**Kick-off: low self-driving carrier for transport carts**

Our customer's washing-machine plant moves parts in wheeled carts that people push. The plant wants a low mobile robot that drives under a cart, lifts it clear of the floor, carries it and sets it down. We plan 300 a year, with a works cost of EUR 14,000 at most.

**The cart (fixed)**
- Up to 600 kg gross, with its centre of gravity up to 750 mm above the floor.
- 1,500 x 1,250 mm, with corner legs and an entry 890 mm wide at the narrowest.
- Standing on its wheels, its underside is 298 mm above the floor. It can be lifted by 40 mm tubes that cross 215 mm either side of its centre.
- A code plate at its centre faces down. Floor codes mark the stations.

**Targets**
- At most 730 mm wide, which leaves 80 mm a side in the entry.
- Turns on the spot, empty, within a 1,200 mm circle.
- Carries the cart with its wheels at least 45 mm off the floor, and lifts within 4 s.
- Turns under a lifted cart while the cart keeps its heading; 90 degrees within 4 s.
- 1.5 m/s laden. No emergency stop may tip the load.
- Keeps driving and steering with a 10 mm hollow under any one wheel.
- Runs 8 hours on a charge, driving a fifth of the time and laden for half of that. Recharges itself within 2 hours.
- At most 200 kg, so that the plant's 250 kg hoist can lift it for service.

**Surroundings**
- Dry indoor concrete, 5 to 40 °C, with people on foot in the same aisles. ISO 3691-4 applies.
- Orders come over the plant's private 5G network.

Processes and suppliers are open. Please bring a layout, the sizing of every driven axis and a verdict on each target.

## Design

### What 600 kg under a 298 mm ceiling means

I allow 160 kg for the carrier, so 760 kg rolls when laden. The lift also raises its own frame and turntable, about 50 kg: 650 x 9.81 = 6.4 kN. Lowered, everything must pass under 298 mm. Raised, the load face must reach at least 343 mm. I set it at 290 and 350 mm, a stroke of 60 mm.

### Keeping the driven wheels on the floor

Two driven wheels at mid-length let the carrier turn about its own centre. The farthest points are the tips of the bumpers, at 520.5 mm, so it sweeps a 1,041 mm circle. Casters carry the ends.

Six wheels on a rigid chassis would lose grip as soon as a driven wheel stood over a hollow. Sprung drive wheels fail another way. Stopping the laden carrier at 1.5 m/s² takes 760 x 1.5 = 1.14 kN, which calls for about 2.2 kN on the driven wheels. Springs that strong would lift the empty carrier, which weighs only 1.57 kN, off its casters.

So each driven wheel shares a rocker with a front caster, and the rear casters are fixed to the chassis. The pivot is 175 mm ahead of the axle and the caster 325 mm. A central load puts 325/500 x 150/325 = 30% on the driven wheels, laden or empty. Laden that is 2.24 kN, so the stop needs a friction coefficient of 0.51.

A 10 mm hollow under a driven wheel turns its rocker about 2.3 degrees against the chassis; the buffers allow 3. The chassis still stands on four points. With a centred load it is a rear caster that goes light, not a driven wheel.

### Stopping without tipping

Once the cart is lifted by 52 mm, the brief's centre of gravity stands at 802 mm; I size for 840. The chassis would tip about the pivots, 80 mm high, at (600 + 123) x 9.81 x 0.175 / (600 x 0.76) = 2.7 m/s². The spring-applied brakes hold 2 N m each and give 2 x 2 N m x 20 / 0.9 / 0.11 m = 0.8 kN, or 1.1 m/s². Brakes of 4 N m would give 2.1 m/s², and that is where a load 50 mm ahead of centre tips.

### Wheel drives

Each wheel has a 750 W servo and a 20:1 planetary hub reducer inside the rim. This gives 2.4 x 20 x 0.9 = 43 N m rated; I hold the peak to 120 N m. Speeding up at 0.5 m/s² with 2% rolling resistance takes 530 N, or 29 N m a wheel. The 220 mm wheels reach 2 m/s at about 3,470 motor rpm. The hub bearings take 6 kN, against 1.1 kN a wheel at rest.

### Raising 6.4 kN by 60 mm

A scissor lift that starts 10 degrees from level needs 6.4 / tan 10° = 36 kN of thrust. Four screws would work, but they need four nuts, four thrust bearings and a belt to keep them in step.

I choose two bell cranks with 60 mm arms, joined by a tie rod so that the frame stays level. Four links of 78 mm stand on them within 3 degrees of upright. One crank with a 30.5 mm throw moves everything, and the connecting rod carries only 6.5 kN. Its eyes are the weakest section: 6,500 / (13 x 12) = 42 MPa.

The longest lever is 31 mm a radian, so the crank needs 198 N m. With bush friction I estimate 218 to 235 N m. The 175:1 cycloidal reducer is rated at 270. At 75% efficiency the servo gives 1.8 N m of its 2.4. With the load raised, the crank stands 12 degrees from dead centre. The load then pulls back with about 47 N m, which the motor's brake holds easily. Even at the longest lever, 198 N m comes to 1.1 N m at the motor, against the brake's 2.

Two 20 mm guide rods take the side forces. I estimate 85 N m of bending in each during an emergency stop, which is 108 MPa in hardened shafting.

The reducer sits on a 15 mm bearer, welded to the floor plate and over a 50 x 30 x 4 mm box section. The box carries the thrust to both side webs in torsion.

### Letting the cart keep its heading

A slewing ring with a 620 mm load plate sits on the lift frame. Rubber pads at a radius of 250 mm meet the cart's tubes. The hardest case is turning the cart over a carrier that stands still. The cart's inertia is about 600 x (1.5² + 1.25²) / 12 = 191 kg m². Reaching 60 degrees a second in 1.5 s takes 133 N m. The 5:1 ring gear brings this down to 28 N m at a 40:1 planetary reducer rated at 32. The centre stays open for a camera that reads the cart's code.

### Materials and processes for 300 a year

The cost aim rules out large moulds and bespoke drives.

- **Chassis:** laser-cut plate, 6 mm floor and 8 mm webs in S355, welded. The cross-shaft holes are reamed after welding, because welding would pull them out of line.
- **Lift frame:** sand-cast A356. A steel weldment would need as much milling and add mass. Casting puts ribs and pads where the ring, lugs and gearbox need them, at the price of 2 degrees of draft.
- **Links and rods:** laser-cut S355, with both eyes bored in one set-up to hold their centres. Pins are 42CrMo4, in dry bushes that need no grease.
- **Covers:** vacuum-formed ABS, which needs only a one-sided tool and lets the 5G signal through. The walls lean 3 degrees to leave the tool.
- **Bumpers:** extruded 6063 rails, which carry the switching edges.
- **Wheels:** sand-cast iron rims with polyurethane tyres cast on.

Servos, reducers, ring, casters, battery, drives, computer and safety devices are bought.

### Power, people and cables

The battery is 51.2 V, 20 Ah. Standing load is about 70 W x 8 h = 560 Wh. Laden travel takes 150 N x 1.5 m/s / 0.75 x 0.8 h = 240 Wh. Empty travel and brakes add about 90, so 890 of 1,024 Wh are used. The dock charges at 20 A through two brass contacts.

A safety scanner on the front deck, two switching edges and four stop buttons feed a safety controller. The motors brake first; torque is then cut and the brakes drop. Should the motors fail at full speed, the brakes alone need 1.1 m. I add 0.45 m for 0.3 s of response and 0.58 m for the cart's overhang, as a corner of its handle may lead once the carrier has turned beneath it. That makes 2.13 m, so the front scanner's laden field is set to reach 2.3 m ahead of the bumper. One scanner cannot see behind, so reversing is held to 0.1 m/s. That is not enough with a cart on top, whose handle reaches 395 mm past the rear edge and swings at up to 1.15 m/s when the turntable turns it. A second safety scanner must watch the rear, at the cost of money, charge and room under the rear cover: the rear lights and the power board's leads lie at the height of its view and must move. It can't guard the swinging corners, as the cart's own legs sweep through that view. Among people, the navigation computer therefore holds the cart's heading and lets the turntable only turn the carrier beneath it. It turns a cart only in areas that its map marks as closed to people. That computer is not safety-rated, though, and the safety controller watches only the wheels, so a fault could still swing a cart among people.

Power runs along a bar on the right and signals along one on the left. Free loops cross to the rockers and the lift frame. No cable crosses the turntable, so it can turn endlessly.

### Assembly and service

The welded chassis takes the rear casters first, then the lift gearmotor, rockers and wheel gearmotors. Linkage, guides, battery and boards follow, then the lift frame, wheels, covers and load plate.

The seam between the covers lies 44 mm ahead of the axle. There the rear cover's arch is 226 mm high, so it slides back over the 220 mm tyres. With the rear cover and panel off, the battery comes out backwards. Four M10 threads in the load plate take eye bolts for the hoist.

### Verdict on each target

- **600 kg:** met by every drive as sized above. The strength of the cast lift frame and of the chassis, rockers, bell cranks and their welds isn't shown and has to be worked out, fatigue included; a load test is still due.
- **Passing under the cart:** met as drawn, 290 against 298 mm. Only 8 mm remain for building tolerances, the laden cart's sag and the floor. Their sum is still to be done, and the buyer must be asked how flat the stations are.
- **Width:** met, 655 mm over the switching edges against 730.
- **Turning circle:** met, 1,041 against 1,200 mm.
- **Cart wheels off the floor:** met, 52 mm against at least 45.
- **Lift time:** met by calculation, about 3 s of the 4 allowed: 156 degrees of crank at 55 degrees a second.
- **Turning under the cart:** met by calculation, 90 degrees in about 3 s; 28 of 32 N m leaves little for ring friction, but the 4 s allowed need only 16 N m.
- **1.5 m/s laden:** met, 2 m/s available.
- **No tipping:** met by calculation: a centred 600 kg stops at 1.1 m/s² on the brakes and at 1.5 on the motors, against 2.7. A load 50 mm ahead of centre brings this limit down to 2.1, and lighter carts stop harder on the brakes, up to the tyres' grip: 200 kg at 2.2, against 3.0 with the load as far ahead. Both are to be tested. Stopping on the brakes alone takes 1.1 m. The motors need 0.75 m at 1.5 m/s², so it is the brakes that set the length of the front scanner's field.
- **10 mm hollow:** met for a centred load, 2.3 of 3 degrees; to be tested with the load off centre.
- **8 hours:** to be tested; the budget leaves 13% for starts, lifts and ageing, or 10% once the rear scanner draws its 4 W. A pack aged to 80% holds only 819 Wh, less than the 890 needed, so a larger pack or an earlier replacement must be settled before release.
- **Recharge:** about 1.5 hours expected, to be tested.
- **5 to 40 °C:** not shown. The heat under the covers at 40 °C and the current that the pack may take at 5 °C have to be worked out.
- **Mass:** met by calculation: the parts add up to about 169 kg against 200, 9 more than I allowed; to be weighed.
- **ISO 3691-4:** missed so far, as no scanner watches behind a laden carrier that reverses, or the rear of the lift, and nothing safety-rated keeps the turntable from swinging a cart among people. The rest is to be assessed.
- **5G and codes:** radio and two code cameras fitted; reception to be tested.
- **EUR 14,000:** not costed; quotes and shop hours must be added up before release. Formed covers, laser-cut plate, stock sections and catalogue drives serve it.

Three more weak spots stay open. The lift has no bellows, so it moves only under a cart, at a standstill and with the sounder on. A sounder keeps no hand or foot out, so the lift must also stop while either scanner sees someone beside the cart. How much the cart's legs hide from them is still to be checked. Reversing is slow until the rear scanner is in. And the turntable's servo comes down 4.7 mm behind the box section, so that weld needs a fixture.

Not yet in the model that follows, and each holds up its release:

- the rear scanner, and the lights and leads that make way for it: its seat over the battery, the slot for its view and the new cable runs have to be worked out
- the lift's stop by both scanners: their fields have to be worked out round the cart's legs
- a safety-rated bar on turning a cart among people: the turntable's encoder is an ordinary one, and the safety controller monitors only the two wheel axes

design.py (build123d, millimetres) builds the pieces and their assembly, and ends with product, the parts list, where each made piece names the folder of its shop programs. Its other words: bodies: what moves as one, the first standing still; joins: how the copies of a body hold; joints: a tree, each at 0 in the pose drawn; stops: copies that meet at the end of a range; loops: pins that close a linkage; couples: gears, screws, belts and cables; rolls: how it runs on the floor; order: each copy with the way it comes from, and how far; show: about six seconds of the product at work; along: threaded on before the wire is fixed; carries: the load of its use; yearly: how many are made in a year; spec: the ratings, loads, sizes and flows of such a product; drives: what moves each axis; tools: tool points with their payload; harnesses: wires and cables with their ends, holds and runs, cut to length. Part 1 of 4:

FILE: design.py
"""Latent lifting carrier, 600 kg: differential drive on rockers, lever-and-link lift and turntable, carrying a transport cart."""

from collections import defaultdict
from functools import cache
from math import acos, asin, atan2, copysign, cos, degrees, dist, pi, radians, sin, sqrt, tan

from build123d import *


def polar(r, angle, about=(0, 0)):
    return (about[0] + r * cos(radians(angle)), about[1] + r * sin(radians(angle)))


def circle_of(d, count, start=0, about=(0, 0)):
    return [polar(d / 2, start + 360 * k / count, about) for k in range(count)]


def corners_of(dx, dy, about=(0, 0)):
    return [(about[0] + i * dx / 2, about[1] + j * dy / 2) for i in (-1, 1) for j in (-1, 1)]


def shifted(points, by):
    return [(x + by[0], y + by[1]) for x, y in points]


def slope(a, b):
    return degrees(atan2(b[1] - a[1], b[0] - a[0]))


SIDES = (-1, 1)  # right, left
PITCH = {3: 0.5, 4: 0.7, 5: 0.8, 6: 1, 8: 1.25, 10: 1.5, 12: 1}  # M12 is the sensors' fine thread
CLEAR = {3: 3.4, 4: 4.5, 5: 5.5, 6: 6.6, 8: 9, 10: 11}
COUNTERBORE = {5: 10, 6: 11, 8: 15}
LEAD_IN, EDGE_BREAK = 0.5, 0.5

# Shells
BODY_PLAN = (508, 425, 315, 140)  # nose, nose radius, half width, corner radius
HUMP_PLAN = (342, 500, 303, 175)
NOSE, NOSE_R, HALF_W, CORNER_R = BODY_PLAN
NOSE_CENTRE = (NOSE - NOSE_R, 0)
CORNER_FROM = degrees(asin((HALF_W - CORNER_R) / (NOSE_R - CORNER_R)))
CORNER_CENTRE = polar(NOSE_R - CORNER_R, CORNER_FROM, NOSE_CENTRE)
CORNER_MID = (CORNER_FROM + 90) / 2
SKIRT_Z, DECK_Z, TOP_Z = 24, 196, 238
DRAFT, HUMP_SLOPE = 3, 30
WALL = 3.6
TOP_EDGE_R, DECK_EDGE_R = 10, 12
ARCH_R, ARCH_Z, ARCH_FOOT = 120, 113, 180  # foot: its width at the skirt
BROW_R, BROW_DEPTH, BROW_FROM_Z, BROW_DRAFT, BROW_SLOPE, BROW_EDGE_R = 133, 40, 70, 1, 30, 16
SEAM_X, SEAM_GAP = 44, 6
SKIRT_FLAT = 1.5  # trimmed off each side behind the rails, so that a shell lies flat for routing
OPENING = [(-258, -70), (-205, -245), (-150, -272), (212, -272), (246, -212), (250, -160), (278, -50)]  # right half
SCANNER_X, SCANNER_Z, SCANNER_HOLE = 428, 168, (356, 475, 94)  # hole: from x, to x, width
OPENING_R, OPENING_Z, WINDOW_R = 30, DECK_Z + 2, 6
WINDOW = [(257, 70), (257, 146), (222, 180)]  # left half of each end's window: y, z
LENS_Z = {1: 169, -1: 215}  # front, rear
LENS_TOP, LENS_BOTTOM, LENS_H, LENS_R, LENS_FLANGE = 112, 94, 15, 3, 3
LENS_POSTS, LENS_SEAT = [(-32, 0), (32, 0)], 113  # seat: the light board's face, from the corner's centre
GLUE, SKIN_PLAY = 0.25, 0.15  # play: left on each face of a formed skin, for the scatter of its thickness

# End panels and bumpers
PANEL_WALL, PANEL_GAP, PANEL_HALF, PANEL_Z, PANEL_CORNER = 2.5, 2.6, 263, (67, 183), 32
POCKET_ANGLE, POCKET_FLOOR, POCKET_Z, POCKET_SIZE, POCKET_SLOPE, POCKET_RIM_R = 27, 401, 114, (120, 58), 30, 6
RECESS_X, RECESS_Z, RECESS_SIZE, RECESS_WINDOW, RECESS_R = 484, 138, (124, 42), (92, 27), 4  # for the depth camera and the charging block
STOP_AT, STOP_HOLE = (-31, 0), 22.3  # IEC 60947-5-1 panel hole
BUTTONS_AT, BUTTON_HOLE = [(18, 15), (18, -15)], 16.2
PANEL_SCREWS = [(45, 14), (45, -14)]
RAIL_TOP, RAIL_FROM_X, EDGE_FROM_X, RAIL_SCREW_Z = 66, 112, 130, 58
RAIL_SECTION = [(SKIN_PLAY, SKIRT_Z), (5, SKIRT_Z), (5, 30), (2.5, 30), (2.5, 47), (4.5, 47), (4.5, 49), (1.5, 52), (1.5, RAIL_TOP),
                (SKIN_PLAY - (RAIL_TOP - SKIRT_Z) * tan(radians(DRAFT)), RAIL_TOP)]
RAIL_SIDE_SCREWS, RAIL_NOSE_SCREW = (156, 266), 16  # x along the side; degrees round the nose
POSTS, POST_D = [(292, -110), (292, 110), (-255, -138), (-255, 138)], 14
SURROUND_T = 3
SURROUND_Z = round(TOP_Z - WALL - SKIN_PLAY - SURROUND_T, 1)

# Wheels
WHEEL_D, WHEEL_W, RIM_D, DISC_D, BOSS_D = 220, 50, 182, 168, 122
AXLE_Z = WHEEL_D / 2
WHEEL_Y = HALF_W - WHEEL_W  # inner face
DISC_SCREWS, DISC_DIMPLES, DIMPLE = circle_of(146, 6, 48), circle_of(68, 12), (3, 2)  # dimple: diameter, depth
HUB_D, RIM_BORE, RIM_WEB = 120, 164, (15, 40)
WHEEL_BOLTS = circle_of(142, 6, 18)

# Chassis
FLOOR_Z, FLOOR_T, FLOOR_INSET = 25, 6, 4.5
FLOOR_TOP = FLOOR_Z + FLOOR_T
WEB_Y, WEB_T, WEB_TOP = 222, 8, 194
WEB_OUT = WEB_Y + WEB_T
BULKHEAD_T, FRONT_BULKHEAD_X, REAR_BULKHEAD_X = 6, 276, -232  # their rear faces
SILL_X, SILL_W, SILL_H, SILL_WALL, SILL_R, SILL_SPAN = 222, 50, 30, 4, 7, (-WEB_Y, WEB_Y)  # from web to web, ahead of the turntable's servo
SILL_TOP, SILL_VENT = FLOOR_TOP + SILL_H, 10
WEB_TOE = SILL_X + SILL_W / 2 + 5  # with a land for the sill's weld
BAR_Y, BAR_W, BAR_Z, BAR_SCREW_Z = 147, 16, 198, 176
TAB_W, TAB_T, TAB_H = 20, 8, 35
CASTER_X, CASTER_Y, CASTER_H, CASTER_D, CASTER_TRAIL = 325, 195, 100, 75, 25
CASTER_BOLTS, CASTER_PLATE, CASTER_PLATE_T = corners_of(56, 30), (80, (-30, 55)), 12
CASTER_TONGUE = 30  # width of a rear caster plate where it meets the bulkhead
CASTER_ROOM_Z = 128  # webs and bulkhead end this high over the swinging front casters

# Rockers
# The chassis stands on the rear casters and the two pivots. With 600 kg centred 840 high it tips at 2.7 m/s2; the brakes give 1.1.
BUSH_FLANGE, END_PLAY = 1.5, 0.1
SHIM_T = 1  # nominal; picked from 0.5 to 1.5 to take up the weldment's scatter
ROCKER_T, ROCKER_SWING, ROCKER_Y = 15, 3, WEB_OUT + 5
PIVOT, PIVOT_D, PIVOT_SEAT, PIVOT_BUSH_L = (175, 80), 25, 28, 15
SLEEVE_D, SLEEVE_L, SLEEVE_Y = 40, 44, WEB_OUT + BUSH_FLANGE + END_PLAY
CHEEK_Y = SLEEVE_Y + SLEEVE_L + BUSH_FLANGE + END_PLAY
# The rocker's tail swings between two buffers, and presses either along its axis with 2.4 kN at most.
BUFFER_X, BUFFER_Y, BUFFER_D, BUFFER_H, BUFFER_SQUEEZE, TAIL_H = -104, 247, 25, 15, 1, 24
BUFFER_GAP = round((PIVOT[0] - BUFFER_X) * sin(radians(ROCKER_SWING)) - BUFFER_SQUEEZE, 1)
TAIL_Z = FLOOR_TOP + BUFFER_H + BUFFER_GAP
LEDGE_Z, LEDGE_SIZE = TAIL_Z + TAIL_H + BUFFER_GAP + BUFFER_H, (30, 28, 12)
HUB_PILOT, HUB_FLANGE, HUB_SCREWS = 106, (158, 10), circle_of(142, 6, 0)
CHEEK_T, CHEEK_EAR, CHEEK_SCREWS = 12, 13, (-30, 40)
KEEPER_T, KEEPER_FROM, KEEPER_SCREWS = 3, 9, [(20, -9), (20, 9)]

# Servos: square, pilot, bolt circle, screw, shaft, length; IEC 60072 flanges
SERVO_750 = (80, 70, 90, 5, 19, 140)
SERVO_400 = (60, 50, 70, 4, 14, 118)
SERVO_FLANGE, SERVO_SHAFT = 8, 30
KEYS = {14: (5, 9.3), 16: (5, 10.3), 19: (6, 12.3)}  # DIN 6885 keyways by shaft: width, reach from the axis
WHEEL_RATIO, LIFT_RATIO, TURN_RATIO = 20, 175, 40

# Lift. It has no bellows, and moves only under a cart, at a standstill and with the sounder on.
STROKE = 60
FRAME_Z, FRAME_TOP, FRAME_DECK, FRAME_RIB = 280, 314, 10, 10
FRAME_PLAN = [(-200, -140), (-178, -217), (92, -217), (116, -266), (200, -266), (236, -205), (236, 217), (-92, 217), (-114, 266), (-156, 266), (-178, 217),
              (-200, 140)]
FRAME_NOTCH_Y = BAR_Y + BAR_W  # the frame's deep skirt comes down outside the right cable bar and its wires
LUG_X, LUG_Y, LUG_H, LUG_PIN = 50, 40, 44, 28
LUG_SCREWS, LUG_DOWELS = corners_of(34, 27), [(-17, 0), (17, 0)]
DOWEL_D, DOWEL_L = 5, 12  # ISO 2338
DOWEL_SLOT = 6.5  # the second dowel of each pair stands in a slot this long, which points at the first
LINK_L, LINK_W, LINK_T, LINK_STEP = 78, 36, 12, 14
PIN_D, PIN_SEAT = 20, 23
RUNNING_FIT, PRESS_FIT, WELD_GAP = 0.04, 0.05, 0.2  # off the shaft; onto a bush; round what is welded into a hole
CLIP_GROOVE, CLIP_T = 19, 1.2  # DIN 471 for a 20 shaft
STATIONS = {"rear": (-146, 195), "front": (185, 114)}  # x of the frame's pins, y of the links
HIGH_PIN_Z = FRAME_Z - LUG_PIN
# Two like bell cranks, tied by a rod, swing 30 degrees each way of level. The links on their arms stay within 3 degrees of upright,
# so 6.4 kN on the lift puts 0.35 kN across the guides and 6.5 kN in the connecting rod.
ARM_L, ARM_T, ARM_BOSS, LEVER_AHEAD = 60, 6, 60, 56
LEVERS = {station: (x + LEVER_AHEAD, HIGH_PIN_Z - LINK_L - STROKE / 2) for station, (x, _) in STATIONS.items()}  # their axles: x, z
TORQUE_D, TORQUE_WALL, TORQUE_L, LEVER_FLOAT = 45, 4, 432, 0.4
PLUG_D = TORQUE_D - 2 * TORQUE_WALL - WELD_GAP


def lever_angle(lowered=0):
    """Where the lifting arms point, in side view, with the lift so far down."""
    axle, pin = LEVERS["rear"], (STATIONS["rear"][0], HIGH_PIN_Z - lowered)
    reach = dist(axle, pin)
    return slope(axle, pin) + degrees(acos((reach**2 + ARM_L**2 - LINK_L**2) / (2 * reach * ARM_L)))


def knee_at(station, lowered=0):
    """The pin (x, z) between a lifting arm and its link."""
    return polar(ARM_L, lever_angle(lowered), LEVERS[station])


def heel_at(station):
    """The pin (x, z) of the arms that hang down."""
    return polar(ARM_L, lever_angle() + 90, LEVERS[station])


# The crank lifts through 156 degrees, and its dead centres lie under 1 mm beyond each end of the stroke.
CRANK_AT, CRANK_R, CRANK_D, CRANK_T, ROD_L, ROD_W = (116, 120), 30.5, 104, 16, 208, 24
CRANK_SPIGOT, CRANK_SHOULDER, CRANK_BOLTS = (40, 4), (25, 2), circle_of(80, 6, 30)  # diameter and height
REDUCER_Y, BEARER_T, BEARER_R = -22, 15, 74
LIFT_REDUCER_D, LIFT_REDUCER_L, LIFT_PILOT, LIFT_SCREWS, LIFT_FACE = 140, 84, 115, circle_of(127, 12, 15), BEARER_T + 1
ROD_Y = REDUCER_Y - LIFT_FACE - CRANK_T - CRANK_SHOULDER[1] - LINK_STEP / 2
TIE_Y, TIE_SPAN = ROD_Y - LINK_STEP - ARM_T, STATIONS["front"][0] - STATIONS["rear"][0]
# An emergency stop with the load raised bends each guide rod with 85 N m: 108 MPa at the edge of its socket.
GUIDES, GUIDE_D, GUIDE_L, GUIDE_SOCKET = [(134, -248), (-134, 248)], 20, 140, 25
GUIDE_BLOCK_Z, GUIDE_BLOCK_H, GUIDE_BLOCK_L, GUIDE_BUSH_L = 164, 50, 68, 20
GUIDE_SCREWS = corners_of(50, 28, (0, GUIDE_BLOCK_H / 2))

# Turntable
MODULE, RING_TEETH, PINION_TEETH, BACKLASH = 3, 140, 28, 0.2
PINION_ANGLE = -49
PINION_AT = polar(MODULE * (RING_TEETH + PINION_TEETH) / 2, PINION_ANGLE)
RING_BORE, RING_RACE, RING_H, RING_STEP = 300, 350, 22, 2
INNER_BOLTS, OUTER_BOLTS, RING_DOWELS = circle_of(322, 8, 22.5), circle_of(382, 8, 0), circle_of(322, 2, -90)
PINION_W, PINION_BORE, PINION_RECESS, PINION_HUB = 21, 16, (26, 7), (32, 10)
TURN_PILOT, TURN_SCREWS, TURN_REDUCER_L, TURN_SEAT_Z = 40, circle_of(56, 4, 45), 74, 301
PLATE_D, PLATE_T, PLATE_HOLE = 620, 8, 120
EYE_THREADS = circle_of(240, 4, 45)  # for DIN 580 M10 eye bolts, by which the empty robot is hoisted
PAD_R, PAD_W, PAD_ANGLE, PAD_T = 250, 90, 30, 4
PLATE_Z = FRAME_TOP + RING_STEP + RING_H
LOAD_Z = PLATE_Z + PLATE_T + PAD_T
GUARD_D, GUARD_H, GUARD_SCREWS = (96, 124), 20, [polar(55, s * 100) for s in SIDES]
ZERO_SWITCH_X, ZERO_SCREWS = -148, [(-7, 298), (7, 298)]
CAMERA_SCREWS = [(0, -31), (0, 31)]

# Electrics
SHEET_T, BEND_R = 3, 4
DRIVE_X, DRIVE_SCREWS = {"wheel": -175, "lift": 370}, [(14, -82), (14, 82)]
BATTERY_X, BATTERY_SIZE, BATTERY_SCREWS = -338, (200, 200, 125), [(-109, -70), (-109, 70)]
BRIDGE_X, BRIDGE_W, BRIDGE_HALF, BRIDGE_H, BRIDGE_SCREWS = -325, 150, 103, 131, corners_of(234, 128)
SHELF_Z, SHELF_X, SHELF_HALF, SHELF_POSTS = 135, (308, 446), 114, corners_of(110, 176, (378, 0))
COMPUTER_X, COMPUTER_SCREWS = 355, corners_of(70, 110)
SCANNER_SCREWS = corners_of(28, 56, (-4, 0))
STANDOFF_L, STANDOFF_D, BOARD_T, BOARD_R, BOARD_HOLE = 10, 4.2, 1.6, 2, 3.2
CONTROL_X, CONTROL_SIZE, CONTROL_HOLES = 358, (80, 220), corners_of(70, 210) + [(-35, 0)]
POWER_SIZE, POWER_HOLES = (144, 186), [(x, y) for x in (-66, 66) for y in (-86, 0, 86)]
LIGHT_SIZE = (76, 16)
FLOOR_CAMERA_Z, FLOOR_WINDOW, CAMERA_FOOT = 80, 70, [(-66, -14), (-66, 14)]
PANEL_POST, PANEL_POST_H, PANEL_POSTS_AT = 12, 105, (PANEL_SCREWS[0][0], -55)  # one at each side of a stop button
WEB_UNITS = {  # side, 1 on the web's outer face or -1 on its inner, (x, z), distance of the two screws
    "Sounder": (-1, 1, (213, 178), 72), "Radio": (1, 1, (190, 172), 72), "Converter": (-1, -1, (-293, 157), 92), "Safety controller": (1, 1, (-206, 130), 102)}
RESISTOR_AT, RESISTOR_SCREWS = (-120, 175), [(0, -19), (0, 19)]
ISOLATOR_AT, ISOLATOR_HOLE = (-300, 158), 44
RECESS_SCREWS, CONTACTS = [(-54, 0), (54, 0)], [(-24, 0), (24, 0)]
NUT_H, LUG_T = 5.2, 1  # ISO 4032 M6, and a cable lug
EDGE_SOCKET_Z, EDGE_SOCKET_HOLE = 38.5, 12

# Cart
CART_L, CART_W, CART_H, CART_TUBE = 1500, 1250, 355, 40
CART_LEG, CART_FOOT_Z, CART_WHEEL_D, CART_CLEAR = 100, 202, 100, 52
RACK_PIVOT, RACK_TILT, RACK_LANES = (681, 760), 4.5, (-560, -280, 0, 280, 560)
RACK_SHAFT = (-947, 18)  # along and above the rack's pivot


# ---------------------------------------------------------------- features that many pieces share

CUT = Mode.SUBTRACT
ON_BASE = (Align.CENTER, Align.CENTER, Align.MIN)
CENTRE = [(0, 0)]


def block(x, y, z, mode=Mode.ADD):
    """A box over three spans."""
    with Locations((min(x), min(y), min(z))):
        Box(abs(x[1] - x[0]), abs(y[1] - y[0]), abs(z[1] - z[0]), align=Align.MIN, mode=mode)


def span(width, middle=0):
    return (middle - width / 2, middle + width / 2)


def boss(d, z, at=CENTRE, on=Plane.XY, mode=Mode.ADD):
    """Cylinders over the span z, square to a plane."""
    with Locations(*[on.location * Pos(u, v, min(z)) for u, v in at]):
        Cylinder(d / 2, abs(z[1] - z[0]), align=ON_BASE, mode=mode)


def holes(d, z, at=CENTRE, on=Plane.XY):
    boss(d, z, at, on, CUT)


def blind_threads(m, face, depth, at=CENTRE, on=Plane.XY):
    """Tapped holes from a face (depth signed along the plane's normal), drilled three pitches deeper."""
    holes(m, (face, face + depth), at, on)
    holes(m - PITCH[m], (face, face + depth * (1 + 3 * PITCH[m] / abs(depth))), at, on)


def seats(d, z, at=CENTRE, on=Plane.XY):
    """Fitted or tapped bores over the span z, with a lead-in at its second end."""
    holes(d, z, at, on)
    with Locations(*[on.location * Pos(u, v, z[1]) * Rot(180 * (z[1] > z[0]), 0, 0) for u, v in at]):
        Cone(d / 2 + LEAD_IN, d / 2, LEAD_IN, align=ON_BASE, mode=CUT)


def dowel_seats(z, pair):
    """A round hole that places a piece, and a slot that clocks it."""
    holes(DOWEL_D, z, pair[:1])
    with BuildSketch(Plane.XY.offset(z[0])) as slot:
        with Locations(pair[1]):
            SlotOverall(DOWEL_SLOT, DOWEL_D, rotation=slope(*pair))
    extrude(slot.sketch, z[1] - z[0], mode=CUT)


def broken_edges(blank):
    """A plate with all its cut edges chamfered on both faces."""
    with BuildPart() as part:
        add(blank)
        chamfer(part.faces().filter_by(Plane.XY).edges(), EDGE_BREAK)
    return part.part


def outline(points, r=0, on=Plane.XY):
    """A polygon with rounded corners; a point's third value is its own radius."""
    flat = [p[:2] for p in points]
    clockwise = sum(a[0] * b[1] - a[1] * b[0] for a, b in zip(flat, flat[1:] + flat[:1])) < 0
    with BuildSketch(on) as sketch:
        Polygon(*(flat[::-1] if clockwise else flat), align=None)
        for p in points:
            if radius := (p[2] if len(p) > 2 else r):
                fillet(sketch.vertices().sort_by_distance((*p[:2], 0))[0], radius)
    return sketch.sketch


def prism(points, z, r=0, on=Plane.XY, taper=0, mode=Mode.ADD):
    """A rounded polygon, extruded from z[0] to z[1]."""
    face = outline(points, r, on.offset(z[0])).face()
    extrude(face if z[1] > z[0] else -face, abs(z[1] - z[0]), taper=taper, mode=mode)


def rectangle(x, y):
    return [(x[0], y[0]), (x[1], y[0]), (x[1], y[1]), (x[0], y[1])]


def both_halves(points, axis=0):
    """An outline from its half; axis is the coordinate that changes sign."""
    return points + [tuple(-v if k == axis else v for k, v in enumerate(p)) for p in reversed(points)]


def turned(profile, mode=Mode.ADD):
    """A profile of (diameter, z), revolved about Z."""
    revolve(outline([(p[0] / 2, *p[1:]) for p in profile], on=Plane.XZ), Axis.Z, mode=mode)


def gear_outline(teeth):
    """Involute teeth at 20 degrees, one of them on +X."""
    pitch_r, angle = MODULE * teeth / 2, radians(20)
    base, root, tip = pitch_r * cos(angle), pitch_r - 1.25 * MODULE, pitch_r + MODULE

    def half(r):
        roll = acos(min(base / r, 1))
        return degrees((pi * MODULE / 2 - BACKLASH / 2) / (2 * pitch_r) + tan(angle) - angle - tan(roll) + roll)

    radii = (max(base, root), pitch_r, tip)
    with BuildSketch() as sketch:
        with BuildLine():
            for mid in (360 * k / teeth for k in range(teeth)):
                for s in SIDES:
                    ThreePointArc(*[polar(r, mid + s * half(r)) for r in radii])
                    if base > root:
                        Line(polar(root, mid + s * half(root)), polar(base, mid + s * half(base)))
                Line(polar(tip, mid - half(tip)), polar(tip, mid + half(tip)))
                Line(polar(root, mid + half(root)), polar(root, mid + 360 / teeth - half(root)))
        make_face()
    return sketch.sketch


def facing(angle, reach, z, about=(0, 0)):
    """An upright plane that looks out at this angle in plan; its y is up."""
    return Plane((*polar(reach, angle, about), z), x_dir=(*polar(1, angle + 90), 0), z_dir=(*polar(1, angle), 0))


def fold(path, width):
    """A strip of sheet, bent square along its middle line (x, z)."""
    points = [Vector(p) for p in path]
    ways = [(b - a).normalized() for a, b in zip(points, points[1:])]
    faces = []
    for s in SIDES:
        row = []
        for p, before, after in zip(points, [ways[0], *ways], [*ways, ways[-1]]):
            turn = round(before.cross(after).Z)
            corner = p + Vector(0, 0, 1).cross(before + after * abs(turn)) * (s * SHEET_T / 2)
            row.append((corner.X, corner.Y, abs(turn) * (BEND_R + SHEET_T * (turn != s))))
        faces.append(row)
    prism(faces[0] + faces[1][::-1], span(width), on=Plane.XZ)


SOCKET_SIZES = {"XT60": (16, 8.7, 8), "XT30": (10.7, 5.7, 6), "Mega-Fit 2x2": (13.2, 13.5, 11), "Mini-Fit 2x2": (10.1, 10.1, 9),
                **{f"Micro-Fit 2x{n}": (3 * n + 1.4, 7.4, 6) for n in (2, 3, 5, 7, 12)}, "JST XH 2": (7.8, 6.2, 5), "JST XH 4": (12.8, 6.2, 5),
                "RJ45": (14, 13.5, 13), "USB-C": (9, 3.4, 7), "M12 4": (15.5, 15.5, 9), "M12 8": (15.5, 15.5, 9)}
SOCKET_PINS = {"XT60": (4, [(-3.6, 0), (3.6, 0)]), "XT30": (2, [(-2.5, 0), (2.5, 0)]), "M12 4": (1, circle_of(5, 4, 45)),
               "M12 8": (0.8, CENTRE + circle_of(5.5, 7)), "RJ45": (0.5, [(k - 3.5, 1.5) for k in range(8)])}
EAST, WEST, LEFT, RIGHT, UP, DOWN = (1, 0, 0), (-1, 0, 0), (0, 1, 0), (0, -1, 0), (0, 0, 1), (0, 0, -1)
SOCKETS = {  # of the bought units: kind, mouth, way out, row
    "Servo drive": {"resistor": ("XT30", (33, 75, 19), LEFT, EAST), **{f"supply {s}": ("XT60", (-30, s * 75, 19), (0, s, 0), EAST) for s in SIDES},
                    **{f"control {s}": ("Micro-Fit 2x7", (-6, s * 75, 19), (0, s, 0), EAST) for s in SIDES},
                    **{f"motor {s}": ("Mega-Fit 2x2", (45, s * 21, 19), EAST, LEFT) for s in SIDES},
                    **{f"feedback {s}": ("Micro-Fit 2x3", (45, s * 48, 19), EAST, LEFT) for s in SIDES}},
    "Battery": {"power": ("XT60", (-82, 60, 125), UP, LEFT), "data": ("Micro-Fit 2x2", (-82, -70, 125), UP, LEFT)},
    "Computer": {"supply": ("Micro-Fit 2x2", (-50, -48, -22), WEST, LEFT), "up": ("USB-C", (-50, 24, -26), WEST, LEFT),
                 "down": ("USB-C", (-50, 50, -26), WEST, LEFT),
                 "depth": ("USB-C", (25, -65, -22), RIGHT, EAST), "radio": ("RJ45", (0, 65, -20), LEFT, EAST), "scanner": ("RJ45", (28, 65, -20), LEFT, EAST)},
    "Scanner": {"safety": ("M12 8", (0, -43, 12), RIGHT, EAST), "data": ("M12 4", (0, 43, 12), LEFT, EAST)},
    "Code camera": {"data": ("USB-C", (22, 0, -20), EAST, LEFT)},
    "Depth camera": {"data": ("USB-C", (-45, 0, -13), WEST, LEFT)},
    "Radio": {"data": ("RJ45", (-30, 0, 19), WEST, LEFT)},
    "Sounder": {"supply": ("JST XH 2", (22, 0, 14), EAST, LEFT)},
    "Stop button": {"contacts": ("JST XH 4", (0, 0, -36), DOWN, EAST)},
    **dict.fromkeys(("Push button", "Start button", "Release button"), {"contacts": ("JST XH 2", (0, 0, -24), DOWN, EAST)}),
    "Safety controller": {"rear": ("Micro-Fit 2x12", (22, 20, 26), LEFT, EAST), "front": ("Micro-Fit 2x5", (-10, 20, 26), LEFT, EAST)},
    "Converter": {"power": ("Mini-Fit 2x2", (28, 10, 35), UP, EAST)},
    "Safety edge": {"contacts": ("JST XH 2", (NOSE - 8, 0, EDGE_SOCKET_Z), WEST, LEFT)},
}


def sockets(unit):
    for kind, at, out, row in SOCKETS[unit].values():
        w, h, depth = SOCKET_SIZES[kind]
        mouth = Plane(at, row, out)
        if kind.startswith("M12"):
            holes(w, (-depth - 0.5, 0), on=mouth)
        else:
            prism(rectangle(span(w), span(h)), (-depth - 0.5, 0), on=mouth, mode=CUT)
        if kind in SOCKET_PINS:
            boss(SOCKET_PINS[kind][0], (-depth - 0.5, -1), SOCKET_PINS[kind][1], mouth)


# ---------------------------------------------------------------- shells, panels, lights and bumpers

def lean(z):
    """How far the shell's wall has leaned in at this height."""
    return (z - SKIRT_Z) * tan(radians(DRAFT))


def plan(sizes, inset, z):
    """Straight sides, round ends and blended corners."""
    nose, nose_r, half, corner = (v - inset for v in sizes)
    start = degrees(asin((half - corner) / (nose_r - corner)))
    centre = polar(nose_r - corner, start, (nose - nose_r, 0))
    with BuildSketch(Plane.XY.offset(z)) as sketch:
        with BuildLine():
            bow = CenterArc((nose - nose_r, 0), nose_r, -start, 2 * start)
            blends = [CenterArc((centre[0], s * centre[1]), corner, s * start, s * (90 - start)) for s in SIDES]
            mirror([bow, *blends], Plane.YZ)
            for s in SIDES:
                Line((-centre[0], s * half), (centre[0], s * half))
        make_face()
    return sketch.sketch


@cache
def mound(sizes, base, z, slope, edge_r, inset):
    """A plan (true at the height base) with leaning walls over the span z and a round top edge, less a skin."""
    with BuildPart() as part:
        foot = inset / cos(radians(slope)) + (z[0] - base) * tan(radians(slope))
        extrude(plan(sizes, foot, z[0]), z[1] - inset - z[0], dir=(0, 0, 1))
        draft(part.faces().filter_by(Plane.XY, reverse=True), Plane.XY.offset(z[0]), slope)
        fillet(part.edges().group_by(Axis.Z)[-1], max(edge_r - inset, 1))
    return part.part


def hull(inset, top=TOP_Z, edge_r=TOP_EDGE_R):
    return mound(BODY_PLAN, SKIRT_Z, (0, top), DRAFT, edge_r, inset)


@cache
def brows(inset):
    """The raised rings round both wheel arches."""
    crown = 2 * (BROW_R - inset * tan(radians(BROW_SLOPE / 2)))
    foot = crown + 2 * BROW_DEPTH / tan(radians(BROW_SLOPE))
    with BuildPart() as ring:
        turned([(0, 0), (crown, 0, BROW_EDGE_R - inset), (foot, -BROW_DEPTH), (0, -BROW_DEPTH)])
    with BuildPart() as part:
        add(facing(-90, HALF_W - lean(BROW_FROM_Z), BROW_FROM_Z) * Rot(-BROW_DRAFT, 0, 0) * Pos(0, AXLE_Z - BROW_FROM_Z, -inset) * Rot(0, 0, -90) * ring.part)
        block(span(2 * NOSE), span(4 * HALF_W), (SKIRT_Z, TOP_Z - inset), Mode.INTERSECT)
        fillet(part.edges().group_by(Axis.Z)[-1].sort_by(Axis.Y)[:-1], TOP_EDGE_R - inset)
        mirror(about=Plane.XZ)
    return part.part


@cache
def shell_form(end, inset):
    """The front (1) or rear (-1) shell as a solid, before trimming."""
    with BuildPart() as part:
        if end > 0:
            add(mound(HUMP_PLAN, DECK_Z, (DECK_Z - 20, TOP_Z), HUMP_SLOPE, TOP_EDGE_R, inset))
            add(hull(inset, TOP_Z + 20), mode=Mode.INTERSECT)
            add(hull(inset, DECK_Z, DECK_EDGE_R))
        else:
            add(hull(inset))
        add(brows(inset))
    return part.part


def end_turn(end):
    return Rot(0, 0, 90 - 90 * end)


def lens_plane(end, side):
    """At the corner's centre, looking out through the light."""
    return Plane(end_turn(end) * facing(side * CORNER_MID, 0, LENS_Z[end], (CORNER_CENTRE[0], side * CORNER_CENTRE[1])).location)


def lens_outline(grow):
    return both_halves([(LENS_BOTTOM / 2 + grow / 2, -LENS_H / 2 - grow), (LENS_TOP / 2 + 2 * grow, LENS_H / 2 + grow)])


def light_window(end):
    """The lens's room in side view, which is the way it is routed."""
    plane, corners = lens_plane(end, 1), []
    for u, v in lens_outline(0.8):
        radius = CORNER_R - lean(LENS_Z[end] + v) - (WALL + GLUE if u > 0 else WALL - 2)
        corner = plane.from_local_coords((u, v, sqrt(radius**2 - u**2)))
        corners.append((corner.X, corner.Z))
    return outline(corners, LENS_R + 0.2, Plane.XZ)


def rail_screw_planes(end=1):
    """On the skirt's outline, at each screw of a bumper rail."""
    planes = [facing(s * 90, HALF_W, RAIL_SCREW_Z, (x, 0)) for s in SIDES for x in RAIL_SIDE_SCREWS]
    planes += [facing(s * RAIL_NOSE_SCREW, NOSE_R, RAIL_SCREW_Z, NOSE_CENTRE) for s in SIDES]
    return [Plane(end_turn(end) * p.location) for p in planes]


def scanner_hole():
    with BuildSketch() as sketch:
        with Locations((sum(SCANNER_HOLE[:2]) / 2, 0)):
            SlotOverall(SCANNER_HOLE[1] - SCANNER_HOLE[0], SCANNER_HOLE[2])
    return sketch.sketch


def arch():
    with BuildSketch(Plane.XZ) as sketch:
        with Locations((0, ARCH_Z)):
            Circle(ARCH_R)
        Rectangle(ARCH_FOOT, ARCH_Z)
    return sketch.sketch


def shell(end):
    with BuildPart() as part:
        add(shell_form(end, 0))
        add(shell_form(end, WALL), mode=CUT)
        block((SEAM_X + end * SEAM_GAP / 2, end * 2 * NOSE), span(2 * (HALF_W - SKIRT_FLAT)), (SKIRT_Z, 2 * TOP_Z), Mode.INTERSECT)
        prism(both_halves(OPENING, 1), (OPENING_Z, TOP_Z + 1), OPENING_R, mode=CUT)
        prism(both_halves(WINDOW), (end * 380, end * (NOSE + 1)), WINDOW_R, Plane.YZ, mode=CUT)
        for opening in (arch(), light_window(end)):
            extrude(opening, 2 * HALF_W, both=True, mode=CUT)
        holes(CLEAR[6], (TOP_Z - 2 * WALL, TOP_Z), POSTS)
        if end > 0:
            extrude(Pos(0, 0, DECK_Z - DECK_EDGE_R) * scanner_hole(), 2 * DECK_EDGE_R, mode=CUT)
        else:
            holes(ISOLATOR_HOLE, (0, -HALF_W), [ISOLATOR_AT], Plane.XZ)  # for the isolator's key, on the left
        for plane in rail_screw_planes(end):
            holes(CLEAR[6], (-10, 1), on=plane)  # wide, for the plastic's growth
        holes(EDGE_SOCKET_HOLE, span(20, end * NOSE), [(0, EDGE_SOCKET_Z)], Plane.YZ)
    return part.part


def make_front_shell():
    return shell(1)


def make_rear_shell():
    return shell(-1)


def pocket_plane(side):
    return facing(side * POCKET_ANGLE, POCKET_FLOOR, POCKET_Z, NOSE_CENTRE)


def in_pocket(points, side):
    """Places in the right pocket, or their mirror image in the left one."""
    return [(-side * u, v) for u, v in points]


RECESS_PLANE = facing(0, RECESS_X, RECESS_Z)


@cache
def panel_form(inset):
    """The end panel as a solid: two button pockets and a recess in the middle."""
    grow = 2 * inset * tan(radians(45 - POCKET_SLOPE / 2))
    with BuildPart() as part:
        add(hull(WALL + PANEL_GAP + inset))
        for plane, (w, h) in [(pocket_plane(-1), POCKET_SIZE), (pocket_plane(1), POCKET_SIZE), (RECESS_PLANE, RECESS_SIZE)]:
            prism(rectangle(span(w + grow), span(h + grow)), (-inset, 22), 6 + grow / 2, plane, -POCKET_SLOPE, CUT)
        fillet([edge for face in part.faces() for rim in face.inner_wires() for edge in rim.edges()], POCKET_RIM_R - inset)
    return part.part


PANEL_OUTLINE = both_halves([(PANEL_HALF, PANEL_Z[0]), (PANEL_HALF, PANEL_Z[1] - PANEL_CORNER), (PANEL_HALF - PANEL_CORNER, PANEL_Z[1])])


def make_end_panel():
    with BuildPart() as part:
        add(panel_form(0))
        add(panel_form(PANEL_WALL), mode=CUT)
        prism(PANEL_OUTLINE, (300, NOSE), on=Plane.YZ, mode=Mode.INTERSECT)
        holes(CLEAR[4], (-5, 1), RECESS_SCREWS, RECESS_PLANE)
        prism(rectangle(*map(span, RECESS_WINDOW)), (-5, 1), RECESS_R, RECESS_PLANE, mode=CUT)
        for side in SIDES:
            holes(STOP_HOLE, (-5, 1), in_pocket([STOP_AT], side), pocket_plane(side))
            holes(CLEAR[4], (-5, 1), in_pocket(PANEL_SCREWS, side), pocket_plane(side))
        holes(BUTTON_HOLE, (-5, 1), BUTTONS_AT, pocket_plane(-1))
    return part.part


def corner_cone(inset):
    """The shell's corner at the height of the front lights, in the lens's coordinates (y up, z out)."""
    radius = CORNER_R - lean(LENS_Z[1]) - inset
    with BuildPart() as part:
        with Locations(Rot(-90, 0, 0)):
            Cone(radius + 60 * tan(radians(DRAFT)), radius - 60 * tan(radians(DRAFT)), 120)
    return part.part


def make_lens():
    with BuildPart() as flange:
        prism(lens_outline(LENS_FLANGE + 0.2), (100, CORNER_R), LENS_R, taper=0.6)
        add(corner_cone(WALL + GLUE), mode=Mode.INTERSECT)
    with BuildPart() as part:
        prism(lens_outline(0.3), (100, CORNER_R), LENS_R, taper=1)
        add(corner_cone(WALL - 2), mode=Mode.INTERSECT)
        add(flange.part)
        add(corner_cone(WALL + 2), mode=CUT)
        with Locations(*[(u, v, LENS_SEAT) for u, v in LENS_POSTS]):
            Cone(3, 3.3, 12, rotation=(0, 0, 90), align=ON_BASE)
            Cone(1.2, 1.1, 9, align=ON_BASE, mode=CUT)
    return part.part


def round_the_end(section, from_x):
    """Carries a section (out from the skirt, z) from one side round the nose to the other."""
    for side in SIDES:
        centre = (CORNER_CENTRE[0], side * CORNER_CENTRE[1])
        start = Plane((centre[0], side * HALF_W, 0), x_dir=(0, side, 0), z_dir=(side, 0, 0))
        extrude(outline(section, on=start), centre[0] - from_x, dir=(-1, 0, 0))
        revolve(outline(section, on=start), Axis((*centre, 0), (0, 0, -side)), 90 - CORNER_FROM)
    start = Plane((*polar(NOSE_R, -CORNER_FROM, NOSE_CENTRE), 0), x_dir=(*polar(1, -CORNER_FROM), 0), z_dir=(*polar(1, -CORNER_FROM - 90), 0))
    revolve(outline(section, on=start), Axis((*NOSE_CENTRE, 0), (0, 0, 1)), 2 * CORNER_FROM)


def make_bumper_rail():
    with BuildPart() as part:
        round_the_end(RAIL_SECTION, RAIL_FROM_X)
        for plane in rail_screw_planes():
            holes(CLEAR[5], (-5, 5), on=plane)
        holes(EDGE_SOCKET_HOLE, span(20, NOSE), [(0, EDGE_SOCKET_Z)], Plane.YZ)
    return part.part


def make_safety_edge():
    with BuildPart() as part:
        round_the_end([(2.5, 30.2), (12.5, 30.2, 7), (12.5, 46.8, 7), (2.5, 46.8)], EDGE_FROM_X)
        boss(EDGE_SOCKET_HOLE - 1, (NOSE - 8, NOSE + 4), [(0, EDGE_SOCKET_Z)], Plane.YZ)
        sockets("Safety edge")
    return part.part


def make_deck_surround():
    with BuildPart() as part:
        prism(both_halves([(-275, -150), (-215, -258), (-160, -282), (80, -282), (105, -272), (160, -271), (214, -254), (270, -190), (299, -112)], 1),
              (0, SURROUND_T), 20)
        with BuildSketch():
            add(outline(FRAME_PLAN, 12))
            add(outline(rectangle((ZERO_SWITCH_X - 38, ZERO_SWITCH_X + 20), (-234, -170))))  # for the zero switch and its lead
            offset(amount=5)
        extrude(amount=SURROUND_T, mode=CUT)
        for s in SIDES:  # the tyres rise here
            prism(rectangle(span(80), (s * (WHEEL_Y - 2), s * HALF_W)), (0, SURROUND_T), 6, mode=CUT)
        holes(CLEAR[5], (0, SURROUND_T), POSTS)
    return part.part


def post(height):
    with BuildPart() as part:
        boss(POST_D, (0, height))
        blind_threads(5, 0, 12)
        blind_threads(5, height, -12)
    return part.part


def make_deck_post():
    return post(SURROUND_Z - FLOOR_TOP)


# ---------------------------------------------------------------- wheels (z runs outward from the wheel's inner face)

DISC_RECESS = DISC_D + 1
RIM_PROFILE = [(RIM_BORE, EDGE_BREAK), (RIM_BORE + 2 * EDGE_BREAK, 0), (RIM_D, 0), (RIM_D, WHEEL_W), (DISC_RECESS + 2 * EDGE_BREAK, WHEEL_W),
               (DISC_RECESS, WHEEL_W - EDGE_BREAK), (DISC_RECESS, RIM_WEB[1]), (HUB_D, RIM_WEB[1]),
               (HUB_D, RIM_WEB[0] + 1), (HUB_D + 2, RIM_WEB[0]), (RIM_BORE, RIM_WEB[0])]
DISC_PROFILE = [(0, 0), (DISC_D, 0), (DISC_D, 6), (DISC_D - 2, 7), (BOSS_D, 7), (BOSS_D, 9), (BOSS_D - 4, 11), (0, 11)]
DISC_SEAT = 2.5  # under the screw heads


def make_wheel_rim():
    with BuildPart() as part:
        turned(RIM_PROFILE)
        holes(CLEAR[8], RIM_WEB, WHEEL_BOLTS)
        holes(COUNTERBORE[8], (RIM_WEB[1] - 9, RIM_WEB[1]), WHEEL_BOLTS)
        blind_threads(5, RIM_WEB[1], -12, DISC_SCREWS)
    return part.part


def make_tyre():
    with BuildPart() as part:
        turned([(RIM_D, 0), (WHEEL_D, 0, 5), (WHEEL_D, WHEEL_W, 5), (RIM_D, WHEEL_W)])
    return part.part


def make_wheel_disc():
    with BuildPart() as part:
        turned(DISC_PROFILE)
        holes(CLEAR[5], (0, 7), DISC_SCREWS)
        holes(12, (DISC_SEAT, 7), DISC_SCREWS)
        holes(DIMPLE[0], span(2 * DIMPLE[1], DISC_PROFILE[-1][1]), DISC_DIMPLES)
    return part.part


# ---------------------------------------------------------------- lift frame and turntable

UPPER_LUGS = [(x, s * y) for x, y in STATIONS.values() for s in SIDES]
FRAME_UNDER = FRAME_TOP - FRAME_DECK
FRAME_DRAFT, KEEL_Y, BOLT_PAD_Z = 2, 125, 287
CAMERA_SEAT_Z = FRAME_UNDER - 3
GUIDE_WEB = [(100, -228), (168, -228), (154, -261), (117, -261)]  # ties a guide rod's boss to the skirt
LUG_WEB = [(-165, 176), (-186, 176), (-177, 211), (-165, 211)]  # and a rear lug's pad


def frame_casting(stock=0):
    """The lift frame without its holes; stock is the foundry's allowance on the faces that are machined."""
    under = FRAME_UNDER + 1
    with BuildPart() as part:
        prism(FRAME_PLAN, (FRAME_TOP, 254), 12, taper=FRAME_DRAFT)
        # The skirt is deeper round the turntable drive and across the front.
        prism([(-300, -300), (156, -300), (156, -230), (205, -215), (205, -FRAME_NOTCH_Y), (300, -FRAME_NOTCH_Y), (300, -88), (205, -88), (205, 88),
               (300, 88), (300, 300), (-300, 300)],
              (FRAME_Z + 1, 250), 3, taper=-FRAME_DRAFT, mode=CUT)
        block((100, 300), (-300, -120), (250, 267), CUT)
        with BuildSketch(Plane.XY.offset(FRAME_UNDER)) as room:
            add(outline(FRAME_PLAN, 18))
            offset(amount=-FRAME_RIB)
        extrude(-room.sketch.face(), 60, taper=-FRAME_DRAFT, mode=CUT)
        for x, y in INNER_BOLTS:  # a pad under each bolt of the slewing ring runs into the nearest rib
            along, across = (span(24, x), (y + copysign(12, y), copysign(KEEL_Y, y))) if abs(y) > KEEL_Y else ((x - 12, x + (12 if x < 0 else 39)), span(24, y))
            prism(rectangle(along, across), (under, BOLT_PAD_Z), 5, taper=FRAME_DRAFT)
        for side in SIDES:
            prism(rectangle((-110, 140), span(FRAME_RIB + 2, side * KEEL_Y)), (under, 256), 4, taper=FRAME_DRAFT)  # keels
            prism([(side * x, side * y) for x, y in GUIDE_WEB], (under, FRAME_Z + 2), 3, taper=FRAME_DRAFT)
            prism([(x, side * y) for x, y in LUG_WEB], (under, FRAME_Z + 2), 3, taper=FRAME_DRAFT)
        for (x, _), right in zip(STATIONS.values(), (-210, -130)):
            prism(rectangle(span(FRAME_RIB, x), (right, 213)), (under, 284), 3, taper=FRAME_DRAFT)  # cross ribs
        for x, y in UPPER_LUGS:
            prism(rectangle(span(LUG_X + 4, x), span(LUG_Y + 1, y)), (under, FRAME_Z - stock), 4, taper=FRAME_DRAFT)
        for x, y in GUIDES:
            prism(rectangle(span(32, x), span(32, y)), (under, FRAME_Z - stock), 12, taper=FRAME_DRAFT)
        prism(rectangle(span(66, PINION_AT[0]), span(66, PINION_AT[1])), (under, TURN_SEAT_Z - stock), 6, taper=FRAME_DRAFT)
        prism(rectangle(span(54), span(80)), (under, CAMERA_SEAT_Z - stock), 6, taper=FRAME_DRAFT)
        fillet(part.edges().filter_by(Plane.XY).filter_by_position(Axis.Z, *span(0.1, FRAME_UNDER)), 2)
        if stock:
            turned([(RING_BORE - 4, FRAME_TOP), (RING_BORE - 2, FRAME_TOP + stock), (RING_RACE + 2, FRAME_TOP + stock), (RING_RACE + 4, FRAME_TOP)])
    return part.part


FRAME_LUG_SCREWS = [(x + u, y - v) for x, y in UPPER_LUGS for u, v in LUG_SCREWS]
FRAME_LUG_DOWELS = [p for lug in UPPER_LUGS for p in shifted(LUG_DOWELS, lug)]
ZERO_SEAT_Y, ZERO_SEAT = -215, rectangle(span(44, ZERO_SWITCH_X), (-240, -215))
CAMERA_WINDOW = 32
GUARD_PLACE = Pos(*PINION_AT, FRAME_TOP) * Rot(0, 0, PINION_ANGLE)
SUNK = {5: 5.5, 6: 6.5, 8: 9}  # depth of counterbores


def counterbores(m, z, at):
    """Clearance holes over the span z, with the head sunk at its second end."""
    holes(CLEAR[m], z, at)
    holes(COUNTERBORE[m], (z[1], z[1] + (SUNK[m] if z[0] > z[1] else -SUNK[m])), at)


def make_lift_frame():
    with BuildPart() as part:
        add(frame_casting())
        counterbores(6, (FRAME_Z, FRAME_TOP), FRAME_LUG_SCREWS)
        holes(DOWEL_D, (FRAME_Z, FRAME_Z + DOWEL_L), FRAME_LUG_DOWELS)
        dowel_seats((FRAME_Z, FRAME_TOP), RING_DOWELS)
        countersinks(FRAME_TOP, GUIDES)
        seats(GUIDE_D, (FRAME_Z + GUIDE_SOCKET, FRAME_Z), GUIDES)
        seats(TURN_PILOT, (FRAME_TOP, TURN_SEAT_Z), [PINION_AT])
        counterbores(5, (TURN_SEAT_Z, FRAME_TOP), shifted(TURN_SCREWS, PINION_AT))
        holes(8, (FRAME_TOP - 19, FRAME_TOP), INNER_BOLTS)
        holes(8 - PITCH[8], (FRAME_Z, FRAME_TOP), INNER_BOLTS)
        holes(CAMERA_WINDOW, (CAMERA_SEAT_Z, FRAME_TOP))
        holes(4, (CAMERA_SEAT_Z, FRAME_TOP), CAMERA_SCREWS)
        holes(5, (-FRAME_DECK, 0), GUARD_SCREWS, Plane(GUARD_PLACE))
        prism(ZERO_SEAT, (FRAME_Z - 5, FRAME_TOP), 8.5, mode=CUT)
        blind_threads(4, -ZERO_SEAT_Y, -10, shifted(ZERO_SCREWS, (ZERO_SWITCH_X, 0)), Plane.XZ)
    return part.part


PINION_KEY = KEYS[PINION_BORE]


def make_pinion():
    with BuildPart() as part:
        extrude(gear_outline(PINION_TEETH), PINION_W, dir=UP)
        boss(PINION_HUB[0], (-PINION_HUB[1], 0))
        seats(PINION_BORE, (PINION_W, -PINION_HUB[1]))
        holes(PINION_RECESS[0], (PINION_W - PINION_RECESS[1], PINION_W))
        block((0, PINION_KEY[1]), span(PINION_KEY[0]), (-PINION_HUB[1], PINION_W), CUT)
    return part.part


def make_pinion_guard():
    z = (0, GUARD_H)
    with BuildPart() as part:
        boss(GUARD_D[1], z)
        holes(GUARD_D[0], z)
        holes(MODULE * (RING_TEETH + 4), z, [(-dist(PINION_AT, (0, 0)), 0)])
        holes(CLEAR[5], z, GUARD_SCREWS)
    return part.part


ZERO_MARK = (ZERO_SWITCH_X, ZERO_SEAT_Y - 7)
COUNTERSINK = 18  # for ISO 10642 M8


def countersinks(thickness, at):
    holes(CLEAR[8], (0, thickness), at)
    with Locations(*[(x, y, thickness - COUNTERSINK / 2 + 4) for x, y in at]):
        Cone(4, COUNTERSINK / 2, COUNTERSINK / 2 - 4, align=ON_BASE, mode=CUT)


def load_plate_blank():
    with BuildPart() as part:
        boss(PLATE_D, (0, PLATE_T))
        holes(PLATE_HOLE, (0, PLATE_T))
        holes(40, (0, PLATE_T), [ZERO_MARK])  # the zero switch sees this gap
    return part.part


def make_load_plate():
    with BuildPart() as part:
        add(broken_edges(load_plate_blank()))
        countersinks(PLATE_T, OUTER_BOLTS)
        seats(10, (0, PLATE_T), EYE_THREADS)
    return part.part


def make_load_pad():
    with BuildPart() as part:
        with BuildSketch():
            SlotArc(Edge.make_circle(PAD_R, start_angle=-PAD_ANGLE, end_angle=PAD_ANGLE), PAD_W)
        extrude(amount=PAD_T, dir=UP)
    return part.part


# ---------------------------------------------------------------- welded chassis

CASTERS = corners_of(2 * CASTER_X, 2 * CASTER_Y)
DRIVE_PLACES = {"wheel": Pos(DRIVE_X["wheel"], 0, FLOOR_TOP), "lift": Pos(DRIVE_X["lift"], 0, FLOOR_TOP) * Rot(0, 0, 180)}
BRIDGE_PLACE = Pos(BRIDGE_X, 0, FLOOR_TOP) * Rot(0, 0, 90)
CHEEK_FEET = [(PIVOT[0] + x, s * (CHEEK_Y + CHEEK_T / 2)) for x in CHEEK_SCREWS for s in SIDES]


def in_plan(place, points):
    return [tuple((place * Pos(*p)).position)[:2] for p in points]


FLOOR_THREADS = {
    4: shifted(RESISTOR_SCREWS, RESISTOR_AT),
    5: [*[p for place in DRIVE_PLACES.values() for p in in_plan(place, DRIVE_SCREWS)], *in_plan(BRIDGE_PLACE, BRIDGE_SCREWS),
        *shifted(BATTERY_SCREWS, (BATTERY_X, 0)), *CAMERA_FOOT],
    6: CHEEK_FEET + [(BUFFER_X, s * BUFFER_Y) for s in SIDES]}
BAR_SCREWS = [(s * BAR_Y, BAR_SCREW_Z) for s in SIDES]
CABLE_SILL_Z = FLOOR_TOP + 11
LIFT_SWITCHES = [tuple(map(round, knee_at("rear", lowered))) for lowered in (8, STROKE)]  # they see the end of the rear right knee's pin


def unit_screws(unit):
    return [(x, 0) for x in span(WEB_UNITS[unit][3])]


def web_threads(side):
    return {4: [p for unit, (s, _, at, _) in WEB_UNITS.items() if s == side for p in shifted(unit_screws(unit), at)],
            8: shifted(GUIDE_SCREWS, (GUIDES[side > 0][0], GUIDE_BLOCK_Z)), **({12: LIFT_SWITCHES} if side < 0 else {})}


def floor_blank():
    z = (0, FLOOR_T)
    with BuildPart() as part:
        extrude(plan(BODY_PLAN, FLOOR_INSET, 0), FLOOR_T, dir=UP)
        for s in SIDES:
            prism(both_halves([(50, s * (WEB_OUT + 1)), (50, s * (WHEEL_Y - 2)), (94, s * (WHEEL_Y - 2), 14), (94, s * (HALF_W + 10))]), z, 4, mode=CUT)
        holes(146, z, CASTERS)
        holes(FLOOR_WINDOW, z)
    return part.part


def make_floor_plate():
    z = (0, FLOOR_T)
    with BuildPart() as part:
        add(broken_edges(floor_blank()))
        holes(CLEAR[5], z, POSTS + SHELF_POSTS)
        for m, at in FLOOR_THREADS.items():
            seats(m, z[::-1], at)
    return part.part

def side_web(side):
    z, tail, nose, seat = (0, WEB_T), -CASTER_X - CASTER_PLATE[0] / 2, FRONT_BULKHEAD_X + BULKHEAD_T, CASTER_H + CASTER_PLATE_T
    (ear_from, ear_to), ear_top = span(GUIDE_BLOCK_L + 6, GUIDES[side > 0][0]), GUIDE_BLOCK_Z + GUIDE_BLOCK_H
    with BuildPart() as part:
        prism([(tail, seat), (-262, seat, 15), (-242, FLOOR_TOP), (WEB_TOE, FLOOR_TOP), (268, CASTER_ROOM_Z, 8), (nose, CASTER_ROOM_Z), (nose, WEB_TOP, 12),
               (ear_to, WEB_TOP, 6), (ear_to, ear_top, 6), (ear_from, ear_top, 6), (ear_from, WEB_TOP, 6), (-325, WEB_TOP, 20), (tail, 150, 20)], z)
        prism(rectangle((-60, 49), span(110, AXLE_Z)), z, 10, mode=CUT)  # the wheel motor swings in here
        holes(PIVOT_D, z, [PIVOT])
        holes(PIN_D, z, list(LEVERS.values()))
        holes(40, z, [CRANK_AT])  # for the bar that bores the crank bearer
        holes(SILL_VENT, z, [(SILL_X, FLOOR_TOP + SILL_H / 2)])  # vents the closed sill
        if side > 0:
            holes(STOP_HOLE, z, [ISOLATOR_AT])
        for m, at in web_threads(side).items():
            holes(m, z, at)
    return part.part


def make_right_side_web():
    return side_web(-1)


def make_left_side_web():
    return side_web(1)


def make_front_bulkhead():
    z = (0, BULKHEAD_T)
    with BuildPart() as part:
        prism(both_halves([(134, FLOOR_TOP), (138, CASTER_ROOM_Z, 10), (WEB_Y, CASTER_ROOM_Z), (WEB_Y, WEB_TOP)]), z)
        prism(rectangle(span(216), (CABLE_SILL_Z, 150)), z, 12, mode=CUT)
        holes(5, z, BAR_SCREWS)
    return part.part


def make_rear_bulkhead():
    z = (0, BULKHEAD_T)
    with BuildPart() as part:
        block(span(2 * WEB_Y), (FLOOR_TOP, WEB_TOP), z)
        for y in (-135, 0, 135):
            prism(rectangle(span(100, y), (62, 150)), z, 20, mode=CUT)
        holes(5, z, BAR_SCREWS)
    return part.part


def make_front_sill():
    length = [-y for y in SILL_SPAN]
    with BuildPart() as part:
        prism(rectangle(span(SILL_W), span(SILL_H)), length, SILL_R, Plane.XZ)
        prism(rectangle(span(SILL_W - 2 * SILL_WALL), span(SILL_H - 2 * SILL_WALL)), length, SILL_R - SILL_WALL, Plane.XZ, mode=CUT)
    return part.part


def make_crank_bearer(stock=0):
    """Carries the lift's gearmotor. It is welded to the floor and over the sill, which takes the rod's thrust in torsion to both webs."""
    z, (back, front), (sill, toe), top = (0, BEARER_T), span(2 * BEARER_R, CRANK_AT[0]), span(SILL_W, SILL_X), CRANK_AT[1] + BEARER_R
    with BuildPart() as part:
        prism([(back, FLOOR_TOP), (sill, FLOOR_TOP), (sill, SILL_TOP, SILL_R - 1), (toe - SILL_R, SILL_TOP), (toe - SILL_R, SILL_TOP + 10, 4), (front, 96, 20),
               (front, top, BEARER_R - 1), (back, top, BEARER_R - 1)], z)
        holes(LIFT_PILOT - 2 * stock, z, [CRANK_AT])
        if not stock:
            seats(LIFT_PILOT, z[::-1], [CRANK_AT])
            holes(CLEAR[6], z, shifted(LIFT_SCREWS, CRANK_AT))
    return part.part


LEDGE_THREAD = [(0, BUFFER_Y - WEB_OUT)]


def make_buffer_ledge():
    with BuildPart() as part:
        block(span(LEDGE_SIZE[0]), (0, LEDGE_SIZE[1]), (0, LEDGE_SIZE[2]))
        holes(6, (0, LEDGE_SIZE[2]), LEDGE_THREAD)
    return part.part


PANEL_POST_THREADS = [(0, POCKET_Z - FLOOR_TOP + v) for _, v in PANEL_SCREWS]


def make_panel_post():
    with BuildPart() as part:
        block((-PANEL_POST, 0), span(PANEL_POST), (0, PANEL_POST_H))
        holes(4, (-PANEL_POST, 0), PANEL_POST_THREADS, Plane.YZ)
    return part.part


def make_caster_plate():
    with BuildPart() as part:
        prism(rectangle(span(CASTER_PLATE[0]), CASTER_PLATE[1]), (0, CASTER_PLATE_T), 4)
        holes(CLEAR[8], (0, CASTER_PLATE_T), CASTER_BOLTS)
    return part.part


def make_rear_caster_plate():
    """Its tongue runs along the web to the rear bulkhead, which takes the caster's overhang"""
    z, (back, front), (inner, outer) = (0, CASTER_PLATE_T), span(CASTER_PLATE[0]), CASTER_PLATE[1]
    bulkhead, web = CASTER_X + REAR_BULKHEAD_X, WEB_Y - CASTER_Y
    with BuildPart() as part:
        prism([(back, inner), (front, inner, 20), (bulkhead, web - CASTER_TONGUE), (bulkhead, web), (front, web, 10), (front, outer), (back, outer)], z, 4)
        holes(CLEAR[8], z, CASTER_BOLTS)
    return part.part


TAB_LEVEL = Rot(0, DRAFT, 0)  # the tab leans with the shell
TAB_HOLE = Plane(TAB_LEVEL * facing(0, 0, RAIL_SCREW_Z - FLOOR_TOP).location)


def make_shell_tab():
    with BuildPart() as part:
        block((-TAB_T, 0), span(TAB_W), (-5, TAB_H))
        split(bisect_by=Plane(TAB_LEVEL))
        holes(5, span(30), on=TAB_HOLE)
    return part.part


# ---------------------------------------------------------------- rockers

AXLE = (0, AXLE_Z)
